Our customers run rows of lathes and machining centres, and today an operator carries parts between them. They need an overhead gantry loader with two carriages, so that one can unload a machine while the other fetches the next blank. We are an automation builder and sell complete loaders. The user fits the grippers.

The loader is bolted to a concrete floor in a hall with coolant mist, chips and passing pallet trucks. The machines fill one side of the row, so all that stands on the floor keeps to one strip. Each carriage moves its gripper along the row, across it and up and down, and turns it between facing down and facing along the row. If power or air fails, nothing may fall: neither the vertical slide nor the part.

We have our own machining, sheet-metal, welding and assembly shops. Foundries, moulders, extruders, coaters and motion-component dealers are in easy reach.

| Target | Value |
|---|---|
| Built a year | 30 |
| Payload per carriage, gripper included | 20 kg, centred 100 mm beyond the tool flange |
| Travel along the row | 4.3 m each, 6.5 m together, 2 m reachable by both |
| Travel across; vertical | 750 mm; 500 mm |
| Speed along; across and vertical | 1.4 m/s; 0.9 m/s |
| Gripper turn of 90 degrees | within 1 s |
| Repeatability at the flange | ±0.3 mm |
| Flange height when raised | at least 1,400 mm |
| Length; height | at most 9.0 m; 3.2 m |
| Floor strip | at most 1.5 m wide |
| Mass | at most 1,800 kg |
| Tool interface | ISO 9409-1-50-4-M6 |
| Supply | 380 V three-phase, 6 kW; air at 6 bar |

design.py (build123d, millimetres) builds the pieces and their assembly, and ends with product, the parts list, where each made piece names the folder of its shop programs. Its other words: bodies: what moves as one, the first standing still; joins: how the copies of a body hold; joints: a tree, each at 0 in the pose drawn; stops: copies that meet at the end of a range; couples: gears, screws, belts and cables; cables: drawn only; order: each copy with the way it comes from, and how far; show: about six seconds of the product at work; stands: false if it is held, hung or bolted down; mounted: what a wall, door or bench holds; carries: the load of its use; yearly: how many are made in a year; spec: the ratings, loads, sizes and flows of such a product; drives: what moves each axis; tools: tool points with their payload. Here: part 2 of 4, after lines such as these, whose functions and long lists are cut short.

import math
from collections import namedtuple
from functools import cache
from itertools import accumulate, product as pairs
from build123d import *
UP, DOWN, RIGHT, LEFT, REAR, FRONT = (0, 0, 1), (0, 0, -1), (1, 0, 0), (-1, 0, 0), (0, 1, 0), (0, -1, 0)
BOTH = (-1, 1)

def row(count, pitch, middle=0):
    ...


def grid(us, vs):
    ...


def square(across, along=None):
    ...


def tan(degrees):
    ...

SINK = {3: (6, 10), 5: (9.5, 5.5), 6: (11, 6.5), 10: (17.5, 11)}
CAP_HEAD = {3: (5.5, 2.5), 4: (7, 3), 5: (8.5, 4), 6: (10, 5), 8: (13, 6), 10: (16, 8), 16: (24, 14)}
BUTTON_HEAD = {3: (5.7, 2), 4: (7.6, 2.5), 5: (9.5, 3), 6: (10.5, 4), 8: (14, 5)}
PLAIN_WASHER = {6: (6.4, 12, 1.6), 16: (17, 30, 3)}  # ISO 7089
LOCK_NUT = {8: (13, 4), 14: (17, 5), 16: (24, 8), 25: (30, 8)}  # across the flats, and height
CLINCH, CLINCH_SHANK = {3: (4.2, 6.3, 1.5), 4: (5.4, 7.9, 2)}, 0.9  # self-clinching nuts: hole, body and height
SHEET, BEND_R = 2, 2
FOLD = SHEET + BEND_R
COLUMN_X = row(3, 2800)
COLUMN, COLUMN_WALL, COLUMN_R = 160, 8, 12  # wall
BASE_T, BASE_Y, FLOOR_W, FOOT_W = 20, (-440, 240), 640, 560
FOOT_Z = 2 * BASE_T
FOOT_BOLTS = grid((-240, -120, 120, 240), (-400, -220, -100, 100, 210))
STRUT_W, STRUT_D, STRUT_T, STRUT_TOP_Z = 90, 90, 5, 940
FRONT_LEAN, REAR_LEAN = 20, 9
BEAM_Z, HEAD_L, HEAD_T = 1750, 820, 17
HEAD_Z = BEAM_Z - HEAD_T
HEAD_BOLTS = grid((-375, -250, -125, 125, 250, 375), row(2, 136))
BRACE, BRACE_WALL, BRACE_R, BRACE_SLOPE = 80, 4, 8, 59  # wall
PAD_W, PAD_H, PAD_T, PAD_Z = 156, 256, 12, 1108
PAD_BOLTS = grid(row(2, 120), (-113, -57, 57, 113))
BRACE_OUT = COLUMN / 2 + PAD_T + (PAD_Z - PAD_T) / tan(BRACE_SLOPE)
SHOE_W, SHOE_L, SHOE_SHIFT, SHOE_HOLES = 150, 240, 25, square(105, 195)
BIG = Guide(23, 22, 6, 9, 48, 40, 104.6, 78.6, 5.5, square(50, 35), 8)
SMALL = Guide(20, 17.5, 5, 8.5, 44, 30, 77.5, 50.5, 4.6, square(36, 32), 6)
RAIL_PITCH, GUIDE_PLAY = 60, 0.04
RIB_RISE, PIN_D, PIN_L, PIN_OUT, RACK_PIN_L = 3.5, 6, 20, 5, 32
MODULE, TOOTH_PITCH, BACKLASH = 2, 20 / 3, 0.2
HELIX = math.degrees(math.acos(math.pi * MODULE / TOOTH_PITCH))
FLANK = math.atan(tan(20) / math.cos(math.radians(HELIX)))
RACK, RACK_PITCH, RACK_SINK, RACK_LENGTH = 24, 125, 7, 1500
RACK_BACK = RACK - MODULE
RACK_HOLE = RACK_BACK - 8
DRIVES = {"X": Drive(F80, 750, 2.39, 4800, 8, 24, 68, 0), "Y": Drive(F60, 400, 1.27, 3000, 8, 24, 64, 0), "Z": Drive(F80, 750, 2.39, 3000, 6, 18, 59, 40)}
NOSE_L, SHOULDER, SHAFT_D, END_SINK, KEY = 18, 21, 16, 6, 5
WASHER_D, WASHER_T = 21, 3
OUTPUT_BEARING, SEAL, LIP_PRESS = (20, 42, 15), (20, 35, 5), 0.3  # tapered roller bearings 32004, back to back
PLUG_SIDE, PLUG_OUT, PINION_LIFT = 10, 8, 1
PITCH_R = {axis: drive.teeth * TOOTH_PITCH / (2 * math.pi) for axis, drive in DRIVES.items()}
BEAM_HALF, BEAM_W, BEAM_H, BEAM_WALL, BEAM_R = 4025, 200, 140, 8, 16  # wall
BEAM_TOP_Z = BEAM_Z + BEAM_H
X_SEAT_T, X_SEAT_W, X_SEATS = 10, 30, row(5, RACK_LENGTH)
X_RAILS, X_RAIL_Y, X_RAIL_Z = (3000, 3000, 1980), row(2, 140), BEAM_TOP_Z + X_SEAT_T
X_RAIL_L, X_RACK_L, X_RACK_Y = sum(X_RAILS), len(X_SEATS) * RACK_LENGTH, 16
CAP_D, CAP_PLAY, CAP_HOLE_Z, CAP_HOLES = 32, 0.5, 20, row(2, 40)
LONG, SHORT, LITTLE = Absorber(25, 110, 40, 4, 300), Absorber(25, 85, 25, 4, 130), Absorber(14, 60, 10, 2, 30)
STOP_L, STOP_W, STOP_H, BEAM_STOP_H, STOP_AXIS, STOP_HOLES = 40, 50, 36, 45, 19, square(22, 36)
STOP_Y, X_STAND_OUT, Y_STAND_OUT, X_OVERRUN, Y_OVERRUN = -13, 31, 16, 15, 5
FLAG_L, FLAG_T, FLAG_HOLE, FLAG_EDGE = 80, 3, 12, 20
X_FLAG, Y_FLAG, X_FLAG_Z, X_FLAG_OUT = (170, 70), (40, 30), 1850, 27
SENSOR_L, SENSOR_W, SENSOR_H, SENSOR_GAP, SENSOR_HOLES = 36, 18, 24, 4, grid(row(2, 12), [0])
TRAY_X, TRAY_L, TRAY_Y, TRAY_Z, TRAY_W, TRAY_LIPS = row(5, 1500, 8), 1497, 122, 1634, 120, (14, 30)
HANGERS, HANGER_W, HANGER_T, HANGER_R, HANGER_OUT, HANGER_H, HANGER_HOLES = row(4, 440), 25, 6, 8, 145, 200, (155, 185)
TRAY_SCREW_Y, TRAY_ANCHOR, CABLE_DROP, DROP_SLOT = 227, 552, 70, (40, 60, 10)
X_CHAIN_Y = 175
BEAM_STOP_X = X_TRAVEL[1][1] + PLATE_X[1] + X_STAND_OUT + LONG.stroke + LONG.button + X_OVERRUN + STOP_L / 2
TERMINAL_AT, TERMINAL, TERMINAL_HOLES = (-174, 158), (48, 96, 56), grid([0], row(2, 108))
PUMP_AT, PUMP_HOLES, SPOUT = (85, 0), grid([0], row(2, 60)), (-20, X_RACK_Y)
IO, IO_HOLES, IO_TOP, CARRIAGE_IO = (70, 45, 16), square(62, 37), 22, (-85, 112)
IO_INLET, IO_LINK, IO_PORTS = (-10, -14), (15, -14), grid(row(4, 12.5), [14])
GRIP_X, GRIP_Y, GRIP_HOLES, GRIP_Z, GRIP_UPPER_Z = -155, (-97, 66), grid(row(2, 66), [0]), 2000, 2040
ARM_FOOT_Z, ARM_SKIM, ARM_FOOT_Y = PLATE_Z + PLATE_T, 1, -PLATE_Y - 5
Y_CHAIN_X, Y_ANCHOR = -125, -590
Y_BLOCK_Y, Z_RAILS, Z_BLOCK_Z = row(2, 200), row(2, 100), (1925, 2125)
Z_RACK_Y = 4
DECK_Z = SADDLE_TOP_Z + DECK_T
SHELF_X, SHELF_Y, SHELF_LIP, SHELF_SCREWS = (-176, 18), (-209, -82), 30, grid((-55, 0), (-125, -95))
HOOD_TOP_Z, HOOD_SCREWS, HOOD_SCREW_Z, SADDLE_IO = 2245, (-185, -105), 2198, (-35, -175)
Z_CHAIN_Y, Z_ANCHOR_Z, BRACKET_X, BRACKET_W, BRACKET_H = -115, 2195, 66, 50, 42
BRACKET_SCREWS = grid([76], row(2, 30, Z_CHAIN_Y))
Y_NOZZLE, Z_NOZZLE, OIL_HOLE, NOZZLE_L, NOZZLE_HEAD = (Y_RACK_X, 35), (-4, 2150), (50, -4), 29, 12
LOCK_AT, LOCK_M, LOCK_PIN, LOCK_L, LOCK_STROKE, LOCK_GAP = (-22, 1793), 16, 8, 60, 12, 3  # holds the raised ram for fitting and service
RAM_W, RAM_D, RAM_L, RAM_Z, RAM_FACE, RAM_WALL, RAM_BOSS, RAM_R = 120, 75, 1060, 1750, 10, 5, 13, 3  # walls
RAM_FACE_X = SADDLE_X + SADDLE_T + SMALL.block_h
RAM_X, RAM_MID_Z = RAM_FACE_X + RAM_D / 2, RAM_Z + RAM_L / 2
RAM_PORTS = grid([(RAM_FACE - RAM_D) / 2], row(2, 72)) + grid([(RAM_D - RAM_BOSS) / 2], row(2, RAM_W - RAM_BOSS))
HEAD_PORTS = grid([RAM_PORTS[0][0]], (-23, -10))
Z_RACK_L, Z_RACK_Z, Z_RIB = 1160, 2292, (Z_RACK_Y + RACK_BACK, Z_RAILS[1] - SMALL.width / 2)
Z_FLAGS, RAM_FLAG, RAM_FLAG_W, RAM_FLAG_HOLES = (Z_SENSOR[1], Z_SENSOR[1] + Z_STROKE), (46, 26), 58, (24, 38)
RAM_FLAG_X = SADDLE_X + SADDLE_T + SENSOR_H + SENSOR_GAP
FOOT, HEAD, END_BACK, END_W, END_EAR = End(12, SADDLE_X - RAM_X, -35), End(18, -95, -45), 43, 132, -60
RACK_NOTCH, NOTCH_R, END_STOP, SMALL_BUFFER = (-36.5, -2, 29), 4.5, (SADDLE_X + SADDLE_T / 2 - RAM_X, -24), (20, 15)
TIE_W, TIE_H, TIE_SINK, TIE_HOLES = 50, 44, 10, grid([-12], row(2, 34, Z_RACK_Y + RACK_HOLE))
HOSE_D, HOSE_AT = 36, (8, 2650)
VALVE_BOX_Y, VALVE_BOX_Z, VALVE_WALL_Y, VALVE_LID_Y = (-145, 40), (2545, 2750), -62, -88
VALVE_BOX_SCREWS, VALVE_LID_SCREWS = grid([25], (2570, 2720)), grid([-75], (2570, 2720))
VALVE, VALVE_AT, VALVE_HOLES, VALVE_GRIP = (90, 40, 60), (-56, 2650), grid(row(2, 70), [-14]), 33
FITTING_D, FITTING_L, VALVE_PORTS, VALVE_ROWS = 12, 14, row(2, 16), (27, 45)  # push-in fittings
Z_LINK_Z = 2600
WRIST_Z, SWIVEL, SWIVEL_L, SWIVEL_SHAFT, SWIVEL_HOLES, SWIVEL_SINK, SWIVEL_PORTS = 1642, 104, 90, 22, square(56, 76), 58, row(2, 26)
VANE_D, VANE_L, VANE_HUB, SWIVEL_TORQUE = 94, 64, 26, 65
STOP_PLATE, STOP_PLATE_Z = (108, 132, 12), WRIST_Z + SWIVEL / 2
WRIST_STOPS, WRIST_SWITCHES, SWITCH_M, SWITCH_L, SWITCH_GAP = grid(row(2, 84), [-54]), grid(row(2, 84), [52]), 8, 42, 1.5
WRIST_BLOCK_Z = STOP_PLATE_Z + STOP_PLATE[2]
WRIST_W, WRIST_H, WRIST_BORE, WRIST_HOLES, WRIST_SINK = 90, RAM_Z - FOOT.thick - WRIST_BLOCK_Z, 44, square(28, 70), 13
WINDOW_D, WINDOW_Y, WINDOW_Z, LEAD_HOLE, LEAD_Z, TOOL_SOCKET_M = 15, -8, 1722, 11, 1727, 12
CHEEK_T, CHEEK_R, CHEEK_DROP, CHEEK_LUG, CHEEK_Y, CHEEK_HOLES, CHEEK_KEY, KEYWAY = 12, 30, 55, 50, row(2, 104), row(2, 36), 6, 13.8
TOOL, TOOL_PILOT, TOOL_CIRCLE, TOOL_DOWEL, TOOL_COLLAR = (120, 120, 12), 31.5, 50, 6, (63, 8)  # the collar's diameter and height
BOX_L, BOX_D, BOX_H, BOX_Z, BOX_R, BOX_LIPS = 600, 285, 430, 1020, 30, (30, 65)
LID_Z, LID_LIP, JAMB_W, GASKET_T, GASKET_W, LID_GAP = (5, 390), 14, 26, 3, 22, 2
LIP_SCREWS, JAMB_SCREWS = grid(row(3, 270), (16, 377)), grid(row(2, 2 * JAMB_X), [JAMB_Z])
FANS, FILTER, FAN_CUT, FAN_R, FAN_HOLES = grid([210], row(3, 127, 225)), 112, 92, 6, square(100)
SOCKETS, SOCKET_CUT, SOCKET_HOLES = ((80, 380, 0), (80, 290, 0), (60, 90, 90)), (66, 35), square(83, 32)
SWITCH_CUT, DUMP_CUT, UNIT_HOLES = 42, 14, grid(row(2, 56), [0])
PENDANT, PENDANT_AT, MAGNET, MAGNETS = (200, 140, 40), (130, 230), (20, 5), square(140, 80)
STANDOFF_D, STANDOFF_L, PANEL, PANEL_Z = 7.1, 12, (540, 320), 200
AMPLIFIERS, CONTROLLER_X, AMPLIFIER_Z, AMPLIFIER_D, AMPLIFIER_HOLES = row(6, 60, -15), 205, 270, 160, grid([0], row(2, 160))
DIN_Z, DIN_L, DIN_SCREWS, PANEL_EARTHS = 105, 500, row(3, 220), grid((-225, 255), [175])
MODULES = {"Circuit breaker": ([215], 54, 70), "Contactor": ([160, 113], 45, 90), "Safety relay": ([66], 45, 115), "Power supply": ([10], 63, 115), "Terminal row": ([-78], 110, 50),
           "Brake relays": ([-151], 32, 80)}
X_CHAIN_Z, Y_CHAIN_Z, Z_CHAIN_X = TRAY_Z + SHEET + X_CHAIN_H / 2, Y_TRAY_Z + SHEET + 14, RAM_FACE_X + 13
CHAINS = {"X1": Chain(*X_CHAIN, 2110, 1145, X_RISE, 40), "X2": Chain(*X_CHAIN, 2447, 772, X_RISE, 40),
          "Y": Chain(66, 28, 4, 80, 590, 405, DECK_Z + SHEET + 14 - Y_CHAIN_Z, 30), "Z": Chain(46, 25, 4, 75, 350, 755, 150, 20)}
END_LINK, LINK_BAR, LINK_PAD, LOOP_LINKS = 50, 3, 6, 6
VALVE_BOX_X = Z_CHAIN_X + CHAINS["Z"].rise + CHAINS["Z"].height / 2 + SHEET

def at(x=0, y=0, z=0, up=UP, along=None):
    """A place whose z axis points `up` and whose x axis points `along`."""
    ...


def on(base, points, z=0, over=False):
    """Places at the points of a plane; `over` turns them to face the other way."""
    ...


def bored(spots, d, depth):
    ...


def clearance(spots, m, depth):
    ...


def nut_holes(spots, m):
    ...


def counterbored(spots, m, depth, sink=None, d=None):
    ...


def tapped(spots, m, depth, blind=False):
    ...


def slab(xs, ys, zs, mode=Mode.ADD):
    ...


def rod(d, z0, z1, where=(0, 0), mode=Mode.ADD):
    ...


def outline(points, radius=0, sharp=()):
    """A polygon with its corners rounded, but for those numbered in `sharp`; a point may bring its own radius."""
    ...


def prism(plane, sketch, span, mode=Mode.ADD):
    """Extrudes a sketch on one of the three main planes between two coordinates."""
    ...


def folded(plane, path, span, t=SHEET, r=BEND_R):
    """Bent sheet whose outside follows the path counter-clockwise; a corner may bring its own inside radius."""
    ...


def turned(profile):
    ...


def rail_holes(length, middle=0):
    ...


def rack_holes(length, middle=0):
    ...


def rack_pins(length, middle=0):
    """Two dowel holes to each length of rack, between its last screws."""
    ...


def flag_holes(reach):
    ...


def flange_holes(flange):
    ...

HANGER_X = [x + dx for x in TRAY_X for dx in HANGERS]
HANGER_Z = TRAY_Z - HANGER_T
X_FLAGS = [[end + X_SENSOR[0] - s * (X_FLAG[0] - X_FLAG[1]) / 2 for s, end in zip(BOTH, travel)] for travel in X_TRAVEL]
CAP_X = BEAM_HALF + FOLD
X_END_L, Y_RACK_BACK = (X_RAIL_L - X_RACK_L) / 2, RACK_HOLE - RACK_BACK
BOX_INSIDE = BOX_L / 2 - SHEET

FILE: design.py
@cache
def make_chain_hood():
    x0, y0, high, chain = SHELF_X[0] - SHEET, SHELF_Y[0] - FOLD, HOOD_TOP_Z - DECK_Z, CHAINS["Y"]
    with BuildPart() as hood:
        folded(Plane.XZ, [(SHELF_X[1], high), (x0, high), (x0, 0)], SHELF_Y)
        folded(Plane.YZ, [(SHELF_Y[1], high), (y0, high), (y0, 0)], (x0 + FOLD, SHELF_X[1]))
        (a, b), mouth = row(2, chain.width + 6, Y_CHAIN_X), chain.height + 6
        prism(Plane.XZ, outline([(a, 0), (b, 0), (b, mouth, 3), (a, mouth, 3)]), (y0, y0 + SHEET), Mode.SUBTRACT)
        clearance([at(x0, y, HOOD_SCREW_Z - DECK_Z, LEFT) for y in HOOD_SCREWS], 4, SHEET)
    return hood.part


@cache
def make_chain_bracket():
    x1 = Z_CHAIN_X - CHAINS["Z"].height / 2
    with BuildPart() as bracket:
        folded(Plane.XZ, [(BRACKET_X, 0), (x1, 0), (x1, BRACKET_H)], row(2, BRACKET_W, Z_CHAIN_Y))
        link = [at(x1, y, Z_ANCHOR_Z - DECK_Z, RIGHT) for y in row(2, CHAINS["Z"].holes, Z_CHAIN_Y)]
        clearance(on(at(), BRACKET_SCREWS, SHEET) + link, 5, SHEET)
    return bracket.part


# ---------------------------------------------------------------- ram and wrist

Z_RACK_HOLES = rack_holes(Z_RACK_L, Z_RACK_Z)
Z_RACK_LINE = Z_RACK_Y + RACK_HOLE
# The rib sets the rack sideways and its lower dowel alone takes the thrust, since the aluminium ram grows more than the steel rack
Z_RACK_PIN = (Z_RACK_LINE, min(rack_pins(Z_RACK_L, Z_RACK_Z)))
RAM_BACK_X = RAM_FACE_X + RAM_D
VALVE_SCREWS = [(VALVE_AT[0] - v, VALVE_AT[1] + u) for u, v in VALVE_HOLES]


def ram_section():
    """An extrusion with a thick face and a rib for rails and rack, and a screw boss in each rear corner."""
    x0, x1, y = RAM_FACE - RAM_D / 2, RAM_D / 2 - RAM_WALL, RAM_W / 2 - RAM_WALL
    step = RAM_BOSS - RAM_WALL
    side = [(x0, y), (x1 - step, y), (x1 - step, y - step), (x1, y - step)]
    with BuildSketch() as sketch:
        RectangleRounded(RAM_D, RAM_W, RAM_R)
        with Locations((-RAM_D / 2, Z_RIB[0])):
            Rectangle(RIB_RISE, Z_RIB[1] - Z_RIB[0], align=(Align.MAX, Align.MIN))
        add(outline([(u, -v) for u, v in side] + side[::-1], 2), mode=Mode.SUBTRACT)
    return sketch.sketch


@cache
def make_ram():
    face = lambda points: [at(-RAM_D / 2, y, z - RAM_Z, LEFT) for y, z in points]
    back = lambda points: [at(RAM_D / 2, y, z - RAM_Z, RIGHT) for y, z in points]
    with BuildPart() as ram:
        prism(Plane.XY, ram_section(), (0, RAM_L))
        tapped(face(grid(Z_RAILS, rail_holes(RAM_L, RAM_MID_Z))), 5, RAM_FACE)
        tapped(face(grid([Z_RACK_LINE], Z_RACK_HOLES[1:-1])), 6, RAM_FACE)
        bored(face([Z_RACK_PIN]), PIN_D, RAM_FACE)
        bored(face([LOCK_AT]), LOCK_PIN + 0.5, RAM_FACE)
        tapped([at(RAM_FLAG_X + x - RAM_X, RAM_W / 2, z - RAM_Z, REAR) for x, z in grid(RAM_FLAG_HOLES, Z_FLAGS)], 4, RAM_WALL)
        tapped(back(VALVE_BOX_SCREWS + VALVE_SCREWS), 4, RAM_WALL)
        bored(back([HOSE_AT]), HOSE_D, RAM_WALL)
        tapped(on(at(), RAM_PORTS + HEAD_PORTS, RAM_L) + on(at(), RAM_PORTS, over=True), 5, 15, blind=True)
    return ram.part


@cache
def make_ram_flag():
    with BuildPart() as flag:
        folded(Plane.XY, [(0, RAM_FLAG[1]), (0, 0), (RAM_FLAG[0], 0)], row(2, RAM_FLAG_W), FLAG_T, FLAG_T)
        clearance([at(x, FLAG_T, 0, REAR) for x in RAM_FLAG_HOLES], 4, FLAG_T)
    return flag.part


@cache
def make_ram_end(head):
    """The head's nose carries the shock absorber that catches a falling ram, and the foot's a buffer; the rack passes through the notch."""
    (thick, tip, nose), y, (floor, n0, n1) = HEAD if head else FOOT, END_W / 2, RACK_NOTCH
    with BuildPart() as plate:
        prism(Plane.XY, outline([(tip, nose), (END_EAR, -y), (END_BACK, -y), (END_BACK, y), (END_EAR, y), (END_EAR, n1), (floor, n1), (floor, n0), (tip, n0)], NOTCH_R), (0, thick))
        if head:
            counterbored(on(at(), RAM_PORTS + HEAD_PORTS, thick), 5, thick)
            tapped(on(at(), TIE_HOLES, thick), 6, thick)
            tapped(on(at(), [END_STOP], thick), SHORT.m, thick)
        else:
            counterbored(on(at(), RAM_PORTS, over=True), 5, thick)
            tapped(on(at(), [END_STOP] + WRIST_HOLES, thick), 6, thick)
            Hole(WRIST_BORE / 2)
    return plate.part


TIE_X = (-RAM_D / 2, TIE_HOLES[0][0] + 10)


@cache
def make_rack_tie():
    """Ties the rack's upper end to the head plate."""
    with BuildPart() as tie:
        (x0, x1), (y0, y1) = TIE_X, row(2, TIE_W, Z_RACK_LINE)
        prism(Plane.XY, outline([(x0, y0), (x1, y0), (x1, y1), (x0, y1)], 3), (0, TIE_H))
        counterbored(on(at(), TIE_HOLES, TIE_H), 6, TIE_H, sink=TIE_SINK)
        tapped([at(x0, Z_RACK_LINE, Z_RACK_HOLES[-1] - RAM_Z - RAM_L - HEAD.thick, LEFT)], 6, x1 - x0)
    return tie.part


@cache
def make_valve_box():
    (y0, y1), (z0, z1) = VALVE_BOX_Y, VALVE_BOX_Z
    wide = VALVE_BOX_X - RAM_BACK_X
    inner = lambda points: [at(0, y, z - z0, LEFT) for y, z in points]
    outer = lambda points: [at(wide, y, z - z0, RIGHT) for y, z in points]
    with BuildPart() as box:
        folded(Plane.XY, [(0, y1 - FOLD), (0, y0), (wide, y0), (wide, VALVE_WALL_Y)], (0, z1 - z0 - FOLD))
        clearance(outer(grid(row(2, CHAINS["Z"].holes, Z_CHAIN_Y), [Z_LINK_Z])), 5, SHEET)
        clearance(inner(VALVE_BOX_SCREWS + VALVE_SCREWS), 4, SHEET)
        bored(inner([HOSE_AT]), HOSE_D + 2, SHEET)
        nut_holes(outer(VALVE_LID_SCREWS), 4)
    return box.part


@cache
def make_valve_lid():
    (y0, y1), (z0, z1) = VALVE_BOX_Y, VALVE_BOX_Z
    wide, high = VALVE_BOX_X + SHEET - RAM_BACK_X, z1 - z0
    with BuildPart() as lid:
        folded(Plane.XZ, [(wide, 0), (wide, high), (0, high)], (VALVE_LID_Y, y1 - FOLD))
        folded(Plane.YZ, [(y1, 0), (y1, high), (y0, high)], (0, wide - FOLD))
        clearance([at(wide, y, z - z0, RIGHT) for y, z in VALVE_LID_SCREWS], 4, SHEET)
    return lid.part


@cache
def make_wrist_block():
    """Carries the swivel under the foot plate and ties the rack's lower end. Its bore takes the air fittings; the gripper's hoses leave by the window."""
    side = lambda x, y, z, way: [at(x, y, z - WRIST_BLOCK_Z, way)]
    with BuildPart() as block:
        with BuildSketch():
            RectangleRounded(RAM_D, WRIST_W, 8)
            Circle(WRIST_BORE / 2, mode=Mode.SUBTRACT)
        extrude(amount=WRIST_H)
        counterbored(on(at(), WRIST_HOLES, over=True), 6, WRIST_H, sink=WRIST_SINK)
        tapped(on(at(), SWIVEL_HOLES, over=True) + side(-RAM_D / 2, Z_RACK_LINE, Z_RACK_HOLES[0], LEFT), 6, 15, blind=True)
        bored(side(-RAM_D / 2, WINDOW_Y, WINDOW_Z, LEFT), WINDOW_D, RAM_D / 2)
        bored(side(0, WRIST_W / 2, LEAD_Z, REAR), LEAD_HOLE, WRIST_W / 2)
        tapped(side(RAM_D / 2, 0, WINDOW_Z, RIGHT), TOOL_SOCKET_M, RAM_D / 2)
    return block.part


@cache
def make_stop_plate():
    """Clamped between swivel and wrist block; it holds a shock absorber over one cheek and a switch over the other, for each end of the swing."""
    thick = STOP_PLATE[2]
    with BuildPart() as plate:
        with BuildSketch():
            RectangleRounded(*STOP_PLATE[:2], 6)
            Circle(WRIST_BORE / 2, mode=Mode.SUBTRACT)
        extrude(amount=thick)
        clearance(on(at(), SWIVEL_HOLES, thick), 6, thick)
        tapped(on(at(), WRIST_STOPS, thick), LITTLE.m, thick)
        tapped(on(at(), WRIST_SWITCHES, thick), SWITCH_M, thick)
    return plate.part


@cache
def make_cheek():
    """Its lug meets one stop when the flange looks down, and its leg the other when the flange looks along the beam."""
    with BuildPart() as cheek:
        with BuildSketch():
            add(outline([(-CHEEK_R, -CHEEK_R, CHEEK_R), (CHEEK_DROP, -CHEEK_R), (CHEEK_DROP, CHEEK_LUG), (-CHEEK_R, CHEEK_LUG)], 2))
            Circle(SWIVEL_SHAFT / 2, mode=Mode.SUBTRACT)
        extrude(amount=CHEEK_T)
        chamfer([e for e in cheek.edges().filter_by(GeomType.CIRCLE) if e.is_closed], 0.5)
        slab((0, KEYWAY), row(2, CHEEK_KEY), (0, CHEEK_T), Mode.SUBTRACT)  # DIN 6885
        tapped([at(CHEEK_DROP, y, CHEEK_T / 2, RIGHT) for y in CHEEK_HOLES], 6, 16, blind=True)
    return cheek.part


@cache
def make_tool_flange():
    """The plate's underside is on z = 0, and the turned collar that centres the gripper stands out below it."""
    collar, high = TOOL_COLLAR
    with BuildPart() as flange:
        with BuildSketch():
            RectangleRounded(*TOOL[:2], 5)
        extrude(amount=TOOL[2])
        rod(collar, -high, 0)
        rod(TOOL_PILOT, -high, TOOL[2], mode=Mode.SUBTRACT)
        chamfer([e for e in flange.edges().filter_by(GeomType.CIRCLE).group_by(Axis.Z)[0] if e.radius > 10], 0.5)
        counterbored(on(at(), grid(CHEEK_HOLES, CHEEK_Y), over=True), 6, TOOL[2])
        tapped(on(at(), square(TOOL_CIRCLE / math.sqrt(2)), TOOL[2]), 6, TOOL[2] + high)
        bored([at(TOOL_CIRCLE / 2, 0, TOOL[2])], TOOL_DOWEL, TOOL[2] + high)
    return flange.part


# ---------------------------------------------------------------- bought: guides, racks and drives

def rail_section(guide, play=0):
    w, h = guide.width / 2 + play, guide.height
    side = [(w, 0), (w, 0.3 * h), (w - 3, 0.3 * h + 3), (w - 3, h - 7), (w, h - 4), (w, h - 1.5), (w - 1.5, h + play)]
    return outline(side + [(-y, z) for y, z in side[::-1]])


@cache
def make_rail(size, length):
    guide = {25: BIG, 20: SMALL}[size]
    with BuildPart() as rail:
        prism(Plane.YZ, rail_section(guide), row(2, length))
        counterbored(on(at(), grid(rail_holes(length), [0]), guide.height), guide.screw, guide.height, guide.sink, d=guide.screw + 1)
    return rail.part


@cache
def make_block(size):
    guide = {25: BIG, 20: SMALL}[size]
    with BuildPart() as block:
        slab(row(2, guide.steel_l), row(2, guide.block_w), (guide.gap, guide.block_h))
        slab(row(2, guide.block_l), row(2, guide.block_w - 2), (guide.gap, guide.block_h - 1))  # ball returns and wipers
        with Locations(at(guide.block_l / 2, 0, guide.block_h - 6, RIGHT)):
            Cylinder(3, 10, align=(Align.CENTER, Align.CENTER, Align.MIN))  # grease nipple
        prism(Plane.YZ, rail_section(guide, GUIDE_PLAY), row(2, guide.block_l), Mode.SUBTRACT)
        tapped(on(at(), guide.holes, guide.block_h), guide.screw, guide.thread_l)
    return block.part


@cache
def make_rack(length):
    """Teeth point to +Y from the pitch line; a gap lies at x = 0, half way up. Butted lengths are drawn as one"""
    lean, count, tip, root = math.tan(FLANK), math.ceil(length / TOOTH_PITCH / 2), MODULE, -1.25 * MODULE
    gap = [(s * (TOOTH_PITCH / 4 + y * lean), y) for s, y in ((-1, tip), (-1, root), (1, root), (1, tip))]
    teeth = [(k * TOOTH_PITCH + x, y) for k in range(1 - count, count) for x, y in gap]
    skew = Vector(RACK * tan(HELIX), 0, RACK)
    with BuildPart() as rack:
        with BuildSketch(Plane((-skew.X / 2, 0, 0))):
            Polygon((-length / 2, -RACK_BACK), (length / 2, -RACK_BACK), (length / 2, tip), *teeth[::-1], (-length / 2, tip), align=None)
        extrude(amount=skew.length, dir=skew.normalized(), clean=False)
        counterbored(on(at(), grid(rack_holes(length), [-RACK_HOLE]), RACK), 6, RACK, RACK_SINK, d=7)
        bored(on(at(), grid(rack_pins(length), [-RACK_HOLE]), RACK), PIN_D, RACK)  # sold undersize in the soft back, and reamed in place
    return rack.part


@cache
def make_pinion(axis):
    """Drawn from the reducer's face, toward -Z; half way along the teeth, one points to -Y."""
    drive, r = DRIVES[axis], PITCH_R[axis]
    base, tip, root = r * math.cos(FLANK), r + MODULE, r - 1.25 * MODULE
    involute = lambda a: math.tan(a) - a
    half = lambda q: (TOOTH_PITCH / 2 - BACKLASH) / (2 * r) + involute(FLANK) - involute(math.acos(min(1, base / q)))
    twist = RACK * tan(HELIX) / r
    with BuildSketch(Plane.XY.offset(-drive.reach), mode=Mode.PRIVATE) as section:
        with BuildLine():
            for k in range(drive.teeth):
                turn = 2 * math.pi * k / drive.teeth - math.pi / 2 - twist / 2
                point = lambda q, side, more=0: (q * math.cos(turn + more + side * half(q)), q * math.sin(turn + more + side * half(q)))
                for side in BOTH:
                    Line(point(root, side), point(base, side))
                    ThreePointArc(point(base, side), point(r, side), point(tip, side))
                Line(point(tip, -1), point(tip, 1))
                Line(point(root, 1), point(root, -1, 2 * math.pi / drive.teeth))
        make_face()
    with BuildPart() as pinion:
        add(Solid.extrude_linear_with_rotation(section.sketch.face(), (0, 0, 0), (0, 0, RACK), math.degrees(twist)))
        rod(30, RACK - drive.reach, -SHOULDER)
        rod(SHAFT_D, -drive.reach, 0, mode=Mode.SUBTRACT)
        rod(WASHER_D + 1, -drive.reach, END_SINK - drive.reach, mode=Mode.SUBTRACT)
        slab((0, SHAFT_D / 2 + 2.3), row(2, KEY), (END_SINK - drive.reach, 0), Mode.SUBTRACT)  # DIN 6885
    return pinion.part


Gears = namedtuple("Gears", "ring sun floor top hub")


def gears(axis):
    """Pitch radii of a reducer's ring and sun, the floor and top of their chamber, and the size of the clamp hub."""
    drive = DRIVES[axis]
    ring = drive.flange.side / 2 - 9
    return Gears(ring, ring / (drive.ratio - 1), drive.flange.seats[1] + OUTPUT_BEARING[2] + 1, drive.flange.reducer_l - drive.flange.shaft_l - 6, drive.flange.shaft + 14)


def shaft_end(axis):
    """The output shaft ends just short of the washer that draws the pinion on."""
    return END_SINK + 0.5 - DRIVES[axis].reach

@cache
def make_reducer(axis):
    """The case of a planetary reducer, with its ring gear; the teeth are left plain"""
    f, g = DRIVES[axis].flange, gears(axis)
    with BuildPart() as case:
        with BuildSketch():
            RectangleRounded(f.side, f.side, 5)
        extrude(amount=14)
        with BuildSketch(Plane.XY.offset(f.reducer_l)):
            RectangleRounded(f.side, f.side, 5)
        extrude(amount=-28)
        rod(f.side - 4, 0, f.reducer_l)
        turned([(0, -NOSE_L), (f.pilot / 2 - 1, -NOSE_L), (f.pilot / 2 - 0.01, 1 - NOSE_L), (f.pilot / 2 - 0.01, 0), (0, 0)])
        for d, z0, z1 in ((SEAL[1], -NOSE_L, -NOSE_L + SEAL[2]), (35, -NOSE_L, g.floor), *[(OUTPUT_BEARING[1], z, z + OUTPUT_BEARING[2]) for z in f.seats],
                          (2 * g.ring, g.floor, g.top), (g.hub + 0.1, g.top, f.reducer_l), (f.pilot + 0.03, f.reducer_l - 4, f.reducer_l)):
            rod(d, z0, z1, mode=Mode.SUBTRACT)
        tapped(on(at(), flange_holes(f), over=True) + on(at(), flange_holes(f), f.reducer_l), f.screw, 14)
    return case.part


@cache
def make_reducer_output(axis):
    g, end = gears(axis), shaft_end(axis)
    with BuildPart() as output:
        turned([(0, end), (SHAFT_D / 2 - 0.6, end), (SHAFT_D / 2 - 0.01, end + 0.6), (SHAFT_D / 2 - 0.01, -SHOULDER), (10, -SHOULDER),
                (10, g.floor + 0.1), (g.ring - 2, g.floor + 0.1), (g.ring - 2, g.floor + 6), (0, g.floor + 6)])
        with Locations((0, 0, g.floor + 6)), PolarLocations((g.ring + g.sun) / 2, 3):
            Cylinder((g.ring - g.sun) / 2 - 0.2, g.top - g.floor - 6.1, align=(Align.CENTER, Align.CENTER, Align.MIN))  # planets
        slab((0, SHAFT_D / 2 + 2), row(2, KEY - 0.02), (end + 2.5, -SHOULDER - 3))
        tapped([at(z=end, up=DOWN)], 5, 12.5)
    return output.part


@cache
def make_reducer_input(axis):
    f, g = DRIVES[axis].flange, gears(axis)
    with BuildPart() as sun:
        rod(2 * g.sun, g.floor + 6.1, g.top + 0.1)
        rod(g.hub, g.top + 0.1, f.reducer_l - 6)
        rod(f.shaft, f.reducer_l - f.shaft_l - 1, f.reducer_l, mode=Mode.SUBTRACT)
        slab(row(2, 1.5), (0, g.hub), (f.reducer_l - 22, f.reducer_l), Mode.SUBTRACT)  # the clamp's slit
    return sun.part


def motor_section(f):
    with BuildSketch() as sketch:
        RectangleRounded(f.side, f.side, 5)
        with Locations(*[(1.2 * u, 1.2 * v) for u, v in flange_holes(f)]):
            RectangleRounded(f.side / 3, f.side / 3, 5, mode=Mode.SUBTRACT)
    return sketch.sketch


def motor_seats(f):
    return 16 - f.bearing[2], f.body_l - 16


def motor_plug(f, side, z):
    """A keyed socket on the +Y face, whose lead leaves toward the flange."""
    slab(row(2, 18, side * PLUG_SIDE), (f.side / 4, f.side / 2 + 2 * PLUG_OUT), (z, z + 22))


@cache
def make_motor(axis):
    f = DRIVES[axis].flange
    with BuildPart() as motor:
        with BuildSketch():
            RectangleRounded(f.side, f.side, 5)
        extrude(amount=f.lip)
        prism(Plane.XY, motor_section(f), (f.lip, f.body_l))
        rod(f.pilot - 0.02, -3, 0)
        motor_plug(f, 1, f.body_l - 26)
        rod(f.bearing[0] + 0.1, -3, f.body_l, mode=Mode.SUBTRACT)
        for z in motor_seats(f):
            rod(f.bearing[1], z, z + f.bearing[2], mode=Mode.SUBTRACT)
        rod(f.side - 14, 16, f.body_l - 16, mode=Mode.SUBTRACT)
        clearance(on(at(), flange_holes(f), f.lip), f.screw, f.lip)
    return motor.part


@cache
def make_stator(axis):
    f = DRIVES[axis].flange
    with BuildPart() as stator:
        rod(f.side - 14, 20, f.body_l - 20)
        rod(f.side / 2 + 1, 0, f.body_l, mode=Mode.SUBTRACT)
    return stator.part


@cache
def make_rotor(axis):
    drive = DRIVES[axis]
    f, end = drive.flange, drive.flange.body_l + drive.brake_l
    with BuildPart() as rotor:
        rod(f.shaft, -f.shaft_l, end + 5)
        rod(f.bearing[0], 0, f.body_l)
        rod(f.shaft + 6, 16.1, f.body_l - 16.1)
        rod(f.side / 2, 26, f.body_l - 26)  # magnets
        rod(f.side / 2, end + 5, end + 7)  # code disc
        if drive.brake_l:
            rod(f.side - 24, f.body_l + 4, f.body_l + 9)  # friction disc
    return rotor.part


@cache
def make_bearing(bore, outer, width):
    """A rolling bearing in one piece, with running play in its bore"""
    wall = (outer - bore) / 4
    with BuildPart() as bearing:
        rod(outer, 0, width)
        Hole(bore / 2 + 0.03)
        for z in (0, width - 0.5):
            with BuildSketch(Plane.XY.offset(z)):
                Circle(outer / 2 - wall / 2)
                Circle(bore / 2 + wall / 2, mode=Mode.SUBTRACT)
            extrude(amount=0.5, mode=Mode.SUBTRACT)
    return bearing.part


@cache
def make_seal():
    """A radial shaft seal, whose lip presses on the shaft."""
    shaft, outer, width = SEAL[0] / 2, SEAL[1] / 2, SEAL[2]
    with BuildPart() as seal:
        turned([(shaft + 1, 0), (outer, 0), (outer, width), (outer - 1.5, width), (outer - 1.5, 1.5), (shaft + 2, 1.5), (shaft + 1.5, width - 0.5),
                (shaft - LIP_PRESS, width - 0.5), (shaft - LIP_PRESS, width - 2)])
    return seal.part


@cache
def make_brake():
    f, length = DRIVES["Z"].flange, DRIVES["Z"].brake_l
    with BuildPart() as brake:
        prism(Plane.XY, motor_section(f), (0, length))
        rod(f.side - 22, 0, 9.2, mode=Mode.SUBTRACT)
        Hole(f.shaft / 2 + 0.5)
    return brake.part


@cache
def make_encoder(axis):
    f = DRIVES[axis].flange
    with BuildPart() as cap:
        rod(f.side - 8, 0, f.cap_l)
        fillet(cap.edges().group_by(Axis.Z)[-1], 6)
        motor_plug(f, -1, 1)
        rod(f.side / 2 + 4, 0, 12, mode=Mode.SUBTRACT)
    return cap.part


@cache
def make_swivel():
    r = SWIVEL / 2
    with BuildPart() as case:
        with BuildSketch(Plane.XZ):
            Circle(r)
            Rectangle(SWIVEL, r, align=(Align.CENTER, Align.MIN))
        extrude(amount=SWIVEL_L / 2, both=True)
        for y in SWIVEL_PORTS:
            rod(FITTING_D, r, r + FITTING_L, (0, y))
        bored([at(0, SWIVEL_L / 2, 0, REAR)], SWIVEL_SHAFT + 0.05, SWIVEL_L)
        bored([at(0, VANE_L / 2, 0, REAR)], VANE_D, VANE_L)
        counterbored(on(at(), SWIVEL_HOLES, -r, over=True), 6, SWIVEL, sink=SWIVEL_SINK)
    return case.part


@cache
def make_swivel_shaft():
    """Drawn along Z, with its two vanes, and its keys toward +X."""
    end = CHEEK_Y[1] + CHEEK_T / 2
    with BuildPart() as shaft:
        rod(SWIVEL_SHAFT - 0.02, -end - 1, end + 1)
        chamfer(shaft.edges().filter_by(GeomType.CIRCLE), 0.5)
        rod(VANE_HUB, *row(2, VANE_L - 0.2))
        slab(row(2, 5), row(2, VANE_D - 1), row(2, VANE_L - 0.2))
        for s, y in zip(BOTH, CHEEK_Y):
            rod(SWIVEL_SHAFT + 6, s * (SWIVEL_L / 2 + 0.1), y - s * CHEEK_T / 2)  # the cheek's shoulder
            slab((0, KEYWAY - 0.3), row(2, CHEEK_KEY - 0.02), row(2, CHEEK_T - 1, y))
    return shaft.part


# ---------------------------------------------------------------- bought: energy chains

def loop_joints(chain):
    """The pins of a chain from the start of its loop to its moving end link, which is left out."""
    slope = math.atan((chain.rise - 2 * chain.radius) / chain.back)
    turns = [(math.pi - slope) * k / LOOP_LINKS for k in range(LOOP_LINKS + 1)]
    loop = [Vector(chain.radius * math.sin(a), chain.radius * (1 - math.cos(a))) for a in turns]
    return loop + straight_joints(chain, loop[-1], Vector(END_LINK / 2 - chain.back, chain.rise))[1:]


def straight_joints(chain, start, end):
    count = round((end - start).length / (chain.radius * math.pi / LOOP_LINKS))
    return [start + (end - start) * (k / count) for k in range(count + 1)]


def links(chain, joints, width, open_links=0):
    """Two side bands, and two cross bars to a link; the last link is the end bracket, without bars."""
    h, cut = chain.height / 2, chain.height / 5
    frames = [(Location((a + b) / 2, (0, 0, math.degrees(math.atan2((b - a).Y, (b - a).X)))), (b - a).length / 2) for a, b in zip(joints, joints[1:])]
    with BuildSketch() as band:
        add([place * outline([(-n, cut - h), (cut - n, -h), (n - cut, -h), (n, cut - h), (n, h - cut), (n - cut, h), (cut - n, h), (-n, h - cut)]) for place, n in frames])
        with Locations(*joints[:-1]):
            Circle(h - cut / 2)
            Circle(cut / 2, mode=Mode.SUBTRACT)
    with BuildSketch() as bars:
        with Locations(*[place * Pos(0, s * (h - LINK_BAR / 2)) for place, _ in frames[open_links:-1] for s in BOTH]):
            Rectangle(frames[0][1] * 1.1, LINK_BAR)
    prism(Plane.XZ, bars.sketch, row(2, width - 2 * chain.wall))
    for s in BOTH:
        prism(Plane.XZ, band.sketch, (s * width / 2, s * (width / 2 - chain.wall)))


def link_holes(chain, x, z, up):
    return [at(x, y, z, up) for y in row(2, chain.holes)]


@cache
def make_chain_run(name):
    chain = CHAINS[name]
    width, floor = chain.width - 2 * chain.wall - 1, -chain.height / 2
    with BuildPart() as run:
        links(chain, straight_joints(chain, Vector(0, 0), Vector(END_LINK / 2 - chain.run, 0)) + [Vector(-END_LINK / 2 - chain.run, 0)], width)
        slab(row(2, END_LINK - 16, -chain.run), row(2, width), (floor, floor + LINK_PAD))
        tapped(link_holes(chain, -chain.run, floor, DOWN), 5, LINK_PAD)
    return run.part


def pad_side(name):
    """The Y chain's moving end is screwed on the inside of its U, the others' on the outside."""
    return -1 if name == "Y" else 1


@cache
def make_chain_loop(name):
    chain, side = CHAINS[name], pad_side(name)
    face = chain.rise + side * chain.height / 2
    with BuildPart() as loop:
        links(chain, loop_joints(chain) + [Vector(-END_LINK / 2 - chain.back, chain.rise)], chain.width, open_links=2)
        slab(row(2, END_LINK - 16, -chain.back), row(2, chain.width), (face, face - side * LINK_PAD))
        (clearance if name[0] == "X" else tapped)(link_holes(chain, -chain.back, face, (0, 0, side)), 5, LINK_PAD)
    return loop.part


# ---------------------------------------------------------------- bought: electrics, air and small parts

@cache
def make_sensor():
    with BuildPart() as sensor:
        slab(row(2, SENSOR_L), row(2, SENSOR_W), (0, SENSOR_H))
        counterbored(on(at(), SENSOR_HOLES, SENSOR_H), 3, SENSOR_H)
    return sensor.part


@cache
def make_buffer(d, height):
    with BuildPart() as buffer:
        rod(d, 0, height)
        fillet(buffer.edges().group_by(Axis.Z)[-1], d / 5)
        rod(6, -10, 0)
    return buffer.part


@cache
def make_absorber(kind):
    """In one piece, with its nose on z = 0; the wrist's are drawn pushed in, as they stand at the ends of the swing"""
    out = 0 if kind is LITTLE else kind.stroke
    with BuildPart() as absorber:
        rod(kind.m, -kind.length, 0)
        chamfer(absorber.edges().filter_by(GeomType.CIRCLE), 1)
        rod(kind.m / 3, 0, out + kind.button)
        rod(0.6 * kind.m, out, out + kind.button)
    return absorber.part


@cache
def make_lock_nut(m):
    across, high = LOCK_NUT[m]
    with BuildPart() as nut:
        with BuildSketch():
            RegularPolygon(across / 2, 6, major_radius=False)
            Circle(m / 2, mode=Mode.SUBTRACT)
        extrude(amount=high)
    return nut.part


@cache
def make_lock_body():
    """An indexing plunger; its nose is on z = 0, and its pin's collar runs in the chamber."""
    with BuildPart() as body:
        rod(LOCK_M, -LOCK_L, 0)
        chamfer(body.edges().filter_by(GeomType.CIRCLE), 1)
        rod(LOCK_PIN + 0.06, -LOCK_L, 0, mode=Mode.SUBTRACT)
        rod(LOCK_PIN + 3.2, -LOCK_L / 2 - 4, -LOCK_L / 2 + LOCK_STROKE, mode=Mode.SUBTRACT)
    return body.part


@cache
def make_lock_pin():
    knob = -LOCK_L - LOCK_STROKE - 1
    with BuildPart() as pin:
        rod(LOCK_PIN, knob, 0)
        chamfer(pin.edges().group_by(Axis.Z)[-1], 0.8)
        rod(LOCK_PIN + 3, -LOCK_L / 2 - 4, -LOCK_L / 2)
        rod(25, knob - 14, knob)
        fillet(pin.edges().group_by(Axis.Z)[0], 4)
    return pin.part


@cache
def make_wrist_switch():
    with BuildPart() as switch:
        rod(SWITCH_M, -SWITCH_L, 0)
        chamfer(switch.edges().filter_by(GeomType.CIRCLE), 0.5)
    return switch.part


@cache
def make_tool_socket():
    with BuildPart() as socket:  # IEC 61076-2-101, M12 A-coded
        with BuildSketch():
            RegularPolygon(15 / 2, 6, major_radius=False)
        extrude(amount=3)
        rod(TOOL_SOCKET_M, -9, 12)
        rod(8.5, 4, 12, mode=Mode.SUBTRACT)
        rod(5.5, -9, -6, mode=Mode.SUBTRACT)
    return socket.part


@cache
def make_io_module():
    length, width, high = IO
    with BuildPart() as module:
        with BuildSketch():
            RectangleRounded(length, width, 2)
        extrude(amount=high)
        for d, sockets in ((14, (IO_INLET, IO_LINK)), (10, IO_PORTS)):
            for socket in sockets:
                rod(d, high, IO_TOP, socket)
        bored(on(at(), IO_HOLES, high), 6.2, high - SHEET)
        clearance(on(at(), IO_HOLES, SHEET), 3, SHEET)
    return module.part


@cache
def make_terminal_box():
    """Closed, with a lid; the leads come in through sealed entry plates, which grip them."""
    w, length, h = TERMINAL
    with BuildPart() as box:
        with BuildSketch():
            RectangleRounded(w, length, 1.5)
        extrude(amount=h)
        with BuildSketch(Plane.XY.offset(h - 4)):
            Rectangle(w, length)
            Rectangle(w - 2, length - 2, mode=Mode.SUBTRACT)
        extrude(amount=1, mode=Mode.SUBTRACT)
        slab(row(2, 20), row(2, length + 24), (0, 4))
        clearance(on(at(), TERMINAL_HOLES, 4), 4, 4)
    return box.part


@cache
def make_oil_pump():
    """Its spout passes through the carriage plate and drips on the X rack's teeth; its second outlet feeds the saddle."""
    with BuildPart() as pump:
        slab(row(2, 52), row(2, 72), (0, 4))
        slab(row(2, 52), row(2, 46), (4, 40))
        rod(44, 40, 110)
        fillet(pump.edges().group_by(Axis.Z)[-1], 6)
        rod(6, X_RAIL_Z + RACK + 2 - ARM_FOOT_Z, 0, SPOUT)
        clearance(on(at(), PUMP_HOLES, 4), 5, 4)
    return pump.part


@cache
def make_nozzle(tee):
    """Meters oil on to a rack's teeth; the tee passes the line on."""
    with BuildPart() as nozzle:
        with BuildSketch():
            RegularPolygon(5, 6, major_radius=False)
        extrude(amount=NOZZLE_HEAD)
        rod(6, -8, 0)
        rod(4, -NOZZLE_L, 0)
        if tee:
            with Locations((0, 0, NOZZLE_HEAD - 4)):
                Cylinder(4, 2 * NOZZLE_HEAD, rotation=(0, 90, 0))
    return nozzle.part


@cache
def make_valve():
    """The supply's fitting points up (+X), and the four outlets toward the ram's middle (-Y)."""
    length, width, high = VALVE
    outlets = [at(x, -width / 2, z, FRONT) for x, z in grid(VALVE_PORTS, VALVE_ROWS)]
    with BuildPart() as valve:
        slab(row(2, length), row(2, width), (0, high))
        with Locations(*outlets, at(length / 2, -5, high / 3, RIGHT)):
            Cylinder(FITTING_D / 2, FITTING_L, align=(Align.CENTER, Align.CENTER, Align.MIN))
        bored(on(at(), VALVE_HOLES, high), 8, high - VALVE_GRIP)
        clearance(on(at(), VALVE_HOLES, VALVE_GRIP), 4, VALVE_GRIP)
    return valve.part


@cache
def make_filter(fan):
    with BuildPart() as unit:
        with BuildSketch():
            RectangleRounded(FILTER, FILTER, 4)
        extrude(amount=12)
        with Locations(*[(0, y, 12) for y in row(9, 10)]):
            Box(86, 6, 8, mode=Mode.SUBTRACT)
        with BuildSketch():
            RectangleRounded(FAN_CUT - 2, FAN_CUT - 2, FAN_R)
        extrude(amount=-40 if fan else -8)
        if fan:
            rod(84, -40, 0, mode=Mode.SUBTRACT)
            rod(36, -36, 0)
            with Locations((0, 0, -24)), PolarLocations(28, 7):
                Box(26, 20, 1.5, rotation=(35, 0, 0))
        clearance(on(at(), FAN_HOLES, 12), 4, 12)
    return unit.part


@cache
def make_socket():
    with BuildPart() as socket:  # Han size 10 B
        with BuildSketch():
            RectangleRounded(93, 43, 3)
        extrude(amount=4)
        slab(row(2, 73), row(2, 43), (4, 22))
        slab(row(2, 64), row(2, 33), (-17, 0))
        slab(row(2, 60), row(2, 30), (8, 22), Mode.SUBTRACT)
        clearance(on(at(), SOCKET_HOLES, 4), 4, 4)
    return socket.part


@cache
def make_plug():
    with BuildPart() as plug:
        with BuildSketch(Plane.XY.offset(22)):
            RectangleRounded(73, 43, 6)
        extrude(amount=33, taper=5)
        slab(row(2, 59.8), row(2, 29.8), (9, 22))
        rod(34, 55, 65)
    return plug.part


@cache
def make_panel_switch(stop):
    with BuildPart() as switch:
        with BuildSketch():
            RectangleRounded(68, 60, 6)
        extrude(amount=4)
        rod(SWITCH_CUT - 2, -42, 0)
        if stop:
            turned([(0, 4), (12, 4), (12, 22), (20, 22), (20, 34, 6), (0, 34)])
        else:
            rod(40, 4, 12)
            slab(row(2, 10), row(2, 46), (12, 30))
        clearance(on(at(), UNIT_HOLES, 4), 4, 4)
    return switch.part


@cache
def make_air_unit(dump):
    """The regulator has a bowl and a knob; the dump valve has a coil, and a sealed stem that takes its lead into the box."""
    with BuildPart() as unit:
        slab(row(2, 68), row(2, 30), (0, 4))
        slab(row(2, 40), row(2, 40), (4, 46))
        upright = at(0, 0, 26, REAR)
        with Locations(upright * Pos(Z=32)):
            Cylinder(14, 30)
        if dump:
            rod(DUMP_CUT - 0.5, -14, 0)
        else:
            with Locations(upright * Pos(Z=-45)):
                Cylinder(17, 60)
        clearance(on(at(), UNIT_HOLES, 4), 4, 4)
    return unit.part


@cache
def make_pendant():
    length, width, high = PENDANT
    with BuildPart() as pendant:
        with BuildSketch():
            RectangleRounded(length, width, 15)
        extrude(amount=high)
        fillet(pendant.edges().group_by(Axis.Z)[-1], 4)
        bored(on(at(), MAGNETS, over=True), MAGNET[0] + 0.1, MAGNET[1])
        slab((-85, 40), (-35, 55), (high - 1, high), Mode.SUBTRACT)  # screen
        rod(34, high, high + 22, (70, 40))  # stop button
        rod(20, high, high + 10, (70, -10))  # mode key
        for x in row(4, 32, -22):
            rod(16, high, high + 2, (x, -52))  # start, hold, reset and jog
    return pendant.part


@cache
def make_magnet():
    with BuildPart() as magnet:
        rod(MAGNET[0], 0, MAGNET[1])
    return magnet.part


@cache
def make_gasket():
    """Drawn at its free thickness, which the lid squeezes by a third."""
    size = (2 * BOX_INSIDE, LID_Z[1] - LID_Z[0])
    with BuildPart() as gasket:
        with BuildSketch():
            with Locations((0, sum(LID_Z) / 2)):
                Rectangle(*size)
                Rectangle(*[v - 2 * GASKET_W for v in size], mode=Mode.SUBTRACT)
        extrude(amount=GASKET_T)
        clearance(on(at(), LIP_SCREWS + JAMB_SCREWS, GASKET_T), 4, GASKET_T)
    return gasket.part


@cache
def make_amplifier(fins):
    """A book-size case for a servo drive, which has fins, or for the controller."""
    with BuildPart() as case:
        slab(row(2, 50), row(2, 170), (0, 4))
        slab(row(2, 50), row(2, 146), (4, AMPLIFIER_D))
        if fins:
            with Locations(*[(25, 0, z) for z in row(8, 12, 60)]):
                Box(24, 146, 8, mode=Mode.SUBTRACT)
        with Locations(*[(-16, y, AMPLIFIER_D) for y in row(4, 32)]):
            Box(10, 24, 12, mode=Mode.SUBTRACT)
        clearance(on(at(), AMPLIFIER_HOLES, 4), 4, 4)
    return case.part


@cache
def make_din_rail():
    side = [(13.5, 0), (13.5, 6.5), (17.5, 6.5), (17.5, 7.5), (12.5, 7.5), (12.5, 1)]
    with BuildPart() as rail:  # EN 60715, 35 x 7.5
        prism(Plane.YZ, outline(side + [(-y, z) for y, z in side[::-1]]), row(2, DIN_L))
        clearance(on(at(), grid(DIN_SCREWS, [0]), 1), 4, 1)
    return rail.part


@cache
def make_module(name):
    _, width, depth = MODULES[name]
    with BuildPart() as module:
        slab(row(2, width), row(2, 90), (3, depth - 15))
        slab(row(2, width), row(2, 45), (depth - 15, depth))
        slab(row(2, width), row(2, 27.2), (3, 7.5), Mode.SUBTRACT)
        slab(row(2, width), row(2, 35), (6.5, 7.5), Mode.SUBTRACT)
    return module.part


@cache
def make_earth_lug():
    with BuildPart() as lug:
        with BuildSketch():
            SlotCenterToCenter(12, 10)
        extrude(amount=1)
        clearance([at(-6, 0, 1)], 4, 1)
    return lug.part


@cache
def make_lock_washer():
    with BuildPart() as washer:  # DIN 6798 A, pressed flat
        rod(8, 0, 0.5)
        Hole(4.3 / 2)
    return washer.part


@cache
def make_washer(m):
    bore, outside, thick = PLAIN_WASHER[m]
    with BuildPart() as washer:
        rod(outside, 0, thick)
        Hole(bore / 2)
    return washer.part


@cache
def make_clinch_nut(m):
    shank, body, high = CLINCH[m]
    with BuildPart() as nut:
        rod(body, 0, high)
        rod(shank, -CLINCH_SHANK, 0)
        Hole(m / 2)
    return nut.part


@cache
def make_cord_grip():
    """Two tiers of leads between rubber jaws, which are drawn open"""
    tiers = [z - ARM_FOOT_Z for z in (GRIP_Z, GRIP_UPPER_Z)]
    with BuildPart() as grip:
        slab(row(2, 76), row(2, 10), (0, 4))
        slab(row(2, 56), row(2, 10), (4, tiers[1] + 8))
        for z in tiers:
            slab(row(2, 50), row(2, 10), row(2, 7.2, z), Mode.SUBTRACT)
        clearance(on(at(), GRIP_HOLES, 4), 4, 4)
    return grip.part


@cache
def make_grommet():
    """Lines a tray's slot from below, flush with the floor."""
    wide, long, r = DROP_SLOT
    with BuildPart() as grommet:
        for more, high in ((4, -2), (-0.05, SHEET)):
            with BuildSketch():
                RectangleRounded(wide + 2 * more, long + 2 * more, r + more)
                RectangleRounded(wide - 4, long - 4, r - 2, mode=Mode.SUBTRACT)
            extrude(amount=high)
    return grommet.part


@cache
def make_hose_bush():
    """Lines the hoses' way through the valve box and the ram's wall; its barb snaps behind the wall."""
    r, grip = HOSE_D / 2, SHEET + RAM_WALL + 0.1
    with BuildPart() as bush:
        turned([(r - 1.2, 1.5), (r - 1.2, -grip - 3), (r - 0.5, -grip - 3), (r + 0.4, -grip), (r - 0.05, -grip), (r - 0.05, 0), (r + 3, 0), (r + 3, 1.5)])
        with Locations((0, 0, -1)), PolarLocations(r, 6):
            Box(6, 1.5, grip + 3, align=(Align.CENTER, Align.CENTER, Align.MAX), mode=Mode.SUBTRACT)
    return bush.part


@cache
def make_screw(name):
    """A socket cap screw (ISO 4762) or a button head screw (ISO 7380), by a name such as Cap screw M6x20."""
    d, length = map(int, name.split("M")[-1].split("x"))
    cap = name.startswith("Cap")
    (across, key), high = (CAP_HEAD if cap else BUTTON_HEAD)[d], d * (1 if cap else 0.55)
    r = across / 2
    head = [(r, 0.9 * high), (r - 0.1 * high, high)] if cap else [(r, 0.15 * high), (0.8 * r, 0.62 * high), (0.42 * r, high)]
    with BuildPart() as screw:
        turned([(0, -length), (0.4 * d, -length), (d / 2, 0.1 * d - length), (d / 2, 0), (r, 0), *head, (0, high)])
        with BuildSketch(Plane.XY.offset(high)):
            RegularPolygon(key / 2, 6, major_radius=False)
        extrude(amount=-0.55 * high, mode=Mode.SUBTRACT)
    return screw.part


@cache
def make_dowel(d, length):
    with BuildPart() as dowel:
        rod(d, 0, length)
        chamfer(dowel.edges().filter_by(GeomType.CIRCLE), d / 10)
    return dowel.part


@cache
def make_standoff():
    with BuildPart() as standoff:
        rod(STANDOFF_D, 0, STANDOFF_L)
        Hole(5 / 2)
    return standoff.part


# ---------------------------------------------------------------- where the copies go, in the order of assembly

PLACES, BODIES, JOINS = {}, {"frame": []}, []


def fit(piece, body, *spots):
    """Enters copies of a piece on a body, and gives their names."""
    known = PLACES.setdefault(piece, [])
    names = [f"{piece}-{len(known) + k + 1}" for k in range(len(spots))]
    known.extend(spots)
    BODIES.setdefault(body, []).extend(names)
    return names


def join(names, others, kind):
    JOINS.extend([a, b, kind] for a, b in pairs(names, others))


def toward(spot, vector=UP):
    """A direction of a place, in the product's frame."""
    return [round(v, 4) for v in (spot * Pos(vector)).position - spot.position]


def put(names, way=UP, travel=400):
    return [{"put": names, "from": list(way), "travel": travel}]


def placed(piece, body, spots, travel=400):
    """Copies that come in along their own z axis."""
    return put(fit(piece, body, *spots), toward(spots[0]), travel)


def screwed(size, body, spots):
    """Screws that point the same way; a size such as 6x20 is a cap screw, and B5x10 a button head."""
    name = f"Button screw M{size[1:]}" if size[0] == "B" else f"Cap screw M{size}"
    return placed(name, body, spots, int(size.split("x")[1]) + 20)


def washered(size, body, spots):
    """Cap screws on plain washers."""
    m = int(size.split("x")[0])
    return placed(f"Washer M{m}", body, spots, 20) + screwed(size, body, [spot * Pos(Z=PLAIN_WASHER[m][2]) for spot in spots])


def group(name, steps):
    return [{"group": name, "steps": steps}]


Clinched = namedtuple("Clinched", "sheet group steps")


def clinched(piece, body, spot, *patterns):
    """A sheet whose nuts are pressed in on the bench; a pattern is a thread's size and the places of its nuts."""
    sheet = fit(piece, body, spot)
    name, steps = f"{sheet[0]} with nuts", put(sheet)
    for m, spots in patterns:
        nuts = fit(f"Clinch nut M{m}", body, *spots)
        join(nuts, sheet, "press")
        steps += put(nuts, toward(spots[0]), 10)
    return Clinched(sheet, [f"@{name}"], group(name, steps))


def stop_block(piece, body, spot, height=STOP_H):
    return placed(piece, body, [spot], 60) + screwed("6x40" if height == STOP_H else "6x50", body, on(spot, STOP_HOLES, height - SINK[6][1]))


def locked(piece, m, body, tip, nut):
    """A threaded body, screwed in to its setting and held there by a lock nut."""
    return placed(piece, body, [tip], 130) + placed(f"Lock nut M{m}", body, [nut], 140)


def absorber(piece, body, face, out):
    """It stands so far out of a face, on which its nut is tightened."""
    return locked(piece, LONG.m, body, face * Pos(Z=out), face)


def holder_face(spot):
    return spot * at(STOP_L / 2, 0, STOP_AXIS, RIGHT)


def pins(piece, body, spots, holder):
    """m6 pins tapped into H7 holes, drawn at their nominal size"""
    names = fit(piece, body, *spots)
    join(names, holder, "press")
    return put(names, toward(spots[0]), 40)


def sensor(body, spot, piece="Proximity switch"):
    return placed(piece, body, [spot], 40) + screwed("3x20", body, on(spot, SENSOR_HOLES, SENSOR_H - SINK[3][1]))


def flag(piece, body, spot, reach):
    return placed(piece, body, [spot], 40) + screwed("B4x8", body, on(spot, flag_holes(reach), FLAG_T))


def earth(body, spot):
    """A ring terminal on bare metal; its tail points to +X."""
    return placed("Earth lug", body, [spot * Pos(6)], 40) + placed("Lock washer", body, [spot * Pos(Z=1)], 40) + screwed("B4x6", body, [spot * Pos(Z=1.5)])


def io_module(body, spot):
    return placed("IO module", body, [spot], 200) + screwed("B3x6", body, on(spot, IO_HOLES, SHEET))


def rails(piece, body, spots, guide, length):
    holes = [hole for spot in spots for hole in on(spot, grid(rail_holes(length), [0]), guide.height - guide.sink)]
    return placed(piece, body, spots, 100) + screwed("6x30" if guide is BIG else "5x20", body, holes)


def rack(piece, body, spot, length, screws=slice(None), dowels=slice(None), size="6x30"):
    """Pushed against its rib and screwed down; then its dowel holes are reamed through and pinned."""
    bar = fit(piece, body, spot)
    steps = put(bar, toward(spot), 100) + screwed(size, body, on(spot, grid(rack_holes(length)[screws], [-RACK_HOLE]), RACK - RACK_SINK))
    return steps + pins("Rack dowel", body, on(spot, grid(rack_pins(length)[dowels], [-RACK_HOLE]), RACK - RACK_PIN_L), bar)


def block_screws(body, spots, guide, plate):
    grip = guide.block_h + plate - SINK[guide.screw][1]
    return screwed(f"{guide.screw}x20", body, [hole for spot in spots for hole in on(spot, guide.holes, grip)])


def column(x):
    """Welded and painted aside, then bolted to its floor plate. All welds are MAG fillets."""
    here = at(x)
    foot = fit("Foot plate", "frame", here * Pos(Z=BASE_T))
    tube = fit("End column" if x else "Middle column", "frame", here * Pos(Z=FOOT_Z) * Rot(Z=90 * (x > 0)))
    head = fit("Head plate", "frame", here * Pos(Z=HEAD_Z))
    join(tube, foot + head, "weld")
    steps = put(foot) + put(tube) + put(head)
    for turn in (0, 180, 270):
        side = here * Rot(Z=turn)
        rib = fit("Foot rib", "frame", side * at(COLUMN / 2, 0, FOOT_Z, FRONT))
        join(rib, foot + tube, "weld")
        steps += put(rib, toward(side, (1, 0, 1)))
        if turn < 270:
            gusset = fit("Head gusset", "frame", side * at(COLUMN / 2, 0, HEAD_Z, REAR))
            join(gusset, head + tube, "weld")
            steps += put(gusset, toward(side, (1, 0, -1)))
    for piece, turn, lean in (("Front strut", 270, FRONT_LEAN), ("Rear strut", 90, REAR_LEAN)):
        side = here * Rot(Z=turn)
        strut = fit(piece, "frame", side * Pos(COLUMN / 2 + (STRUT_TOP_Z - FOOT_Z) * tan(lean), 0, FOOT_Z) * Rot(Y=-90 - lean))
        join(strut, foot + tube, "weld")
        steps += put(strut, toward(side, (1, 0, 0.2)))
    name = f"column at {x:g}"
    steps = group(name, steps) + placed("Floor plate", "frame", [here]) + put([f"@{name}"])
    for s, t in grid(BOTH, BOTH):
        steps += washered("16x40", "frame", on(here, [(u, v) for u, v in FOOT_BOLTS if u * s > 0 and v * t > 0], FOOT_Z))
    return steps


def brace(x, turn):
    here = at(x) * Rot(Z=turn)
    face = here * at(0, -COLUMN / 2, PAD_Z, FRONT)
    tube = fit("Brace tube", "frame", here * at(0, -BRACE_OUT, PAD_T, RIGHT, (0, 1, tan(BRACE_SLOPE))))
    pad, shoe = fit("Brace pad", "frame", face), fit("Brace shoe", "frame", here * Pos(Y=-BRACE_OUT - SHOE_SHIFT))
    join(tube, pad + shoe, "weld")
    steps = group(tube[0] + " welded", put(shoe) + put(tube) + put(pad, toward(here, REAR)))
    return steps + put([f"@{tube[0]} welded"], toward(face), 900) + screwed("8x20", "frame", on(face, PAD_BOLTS, PAD_T))


X_RACK_AT = at(0, X_RACK_Y, X_RAIL_Z, along=LEFT)


def beam():
    halves = [fit(piece, "frame", at(z=BEAM_Z + BEAM_H / 2)) for piece in ("Near beam", "Far beam")]
    join(*halves, "weld")
    steps = put(halves[0]) + put(halves[1], RIGHT)
    ends = row(2, X_RAIL_L - X_END_L)
    for piece, points in (("X rail seat", grid(X_SEATS, X_RAIL_Y[:1])), ("X rack seat", grid(X_SEATS, [0])), ("X end seat", grid(ends, X_RAIL_Y))):
        for x, y in points:
            seat = fit(piece, "frame", at(x, y, BEAM_TOP_Z))
            join(seat, halves[0] * (x <= 0) + halves[1] * (x >= 0), "weld")
            steps += put(seat)
    steps = group("beam", steps) + put(["@beam"])
    for s in BOTH:
        steps += screwed("8x25", "frame", [at(x + dx, y, HEAD_Z, DOWN) for x in COLUMN_X for dx, y in HEAD_BOLTS if y * s > 0])
    # The rear rail is set against its rib, and the front one from it by a gauge; their joints are staggered
    for s, y in zip(BOTH[::-1], X_RAIL_Y[::-1]):
        for piece, length, end in zip(("X rail", "X rail", "Short X rail"), X_RAILS, accumulate(X_RAILS)):
            steps += rails(piece, "frame", [at(s * (end - (X_RAIL_L + length) / 2), y, X_RAIL_Z)], BIG, length)
    return steps + rack("X rack", "frame", X_RACK_AT, X_RACK_L, size="6x40")


def drop_x(n):
    """Where the harness of carriage n comes up through the tray."""
    return TRAY_X[n] + TRAY_ANCHOR - BOTH[n - 1] * CABLE_DROP


def trays():
    steps = put(fit("Tray hanger", "frame", *[at(x, BEAM_W / 2, HANGER_Z) for x in HANGER_X]), REAR)
    steps += screwed("6x16", "frame", [at(x, BEAM_W / 2 + HANGER_T, HANGER_Z + z, REAR) for x, z in grid(HANGER_X, HANGER_HOLES)])
    for piece, xs in (("End tray", TRAY_X[:1]), ("Anchor tray", TRAY_X[1:3]), ("Tray", TRAY_X[3:])):
        steps += placed(piece, "frame", [at(x, TRAY_Y, TRAY_Z) for x in xs])
    steps += screwed("B5x8", "frame", [at(x, TRAY_SCREW_Y, TRAY_Z + SHEET) for x in HANGER_X])
    for n in (1, 2):
        grommet = fit("Grommet", "frame", at(drop_x(n), X_CHAIN_Y, TRAY_Z))
        join(grommet, [f"Anchor tray-{n}"], "glue")
        steps += put(grommet, DOWN, 20)
    for piece, flags in zip(("Flat flag", "Angle flag"), X_FLAGS):
        steps += [step for x in flags for step in flag(piece, "frame", at(x, BEAM_W / 2, X_FLAG_Z, REAR, UP), X_FLAG)]
    return steps

def beam_ends():
    steps = []
    for s in BOTH:
        cap = at(s * CAP_X, 0, BEAM_Z + BEAM_H / 2, (-s, 0, 0), (0, -s, 0))
        steps += stop_block("Beam stop", "frame", at(s * BEAM_STOP_X, STOP_Y, BEAM_TOP_Z), BEAM_STOP_H) + put(fit("Beam cap", "frame", cap), (s, 0, 0))
        steps += screwed("B5x10", "frame", on(at(), grid([s * (CAP_X - CAP_HOLE_Z)], CAP_HOLES), BEAM_TOP_Z + SHEET))
    return steps


BOX_AT, LID_Y = at(0, COLUMN / 2, BOX_Z), BOX_D + LID_GAP + SHEET
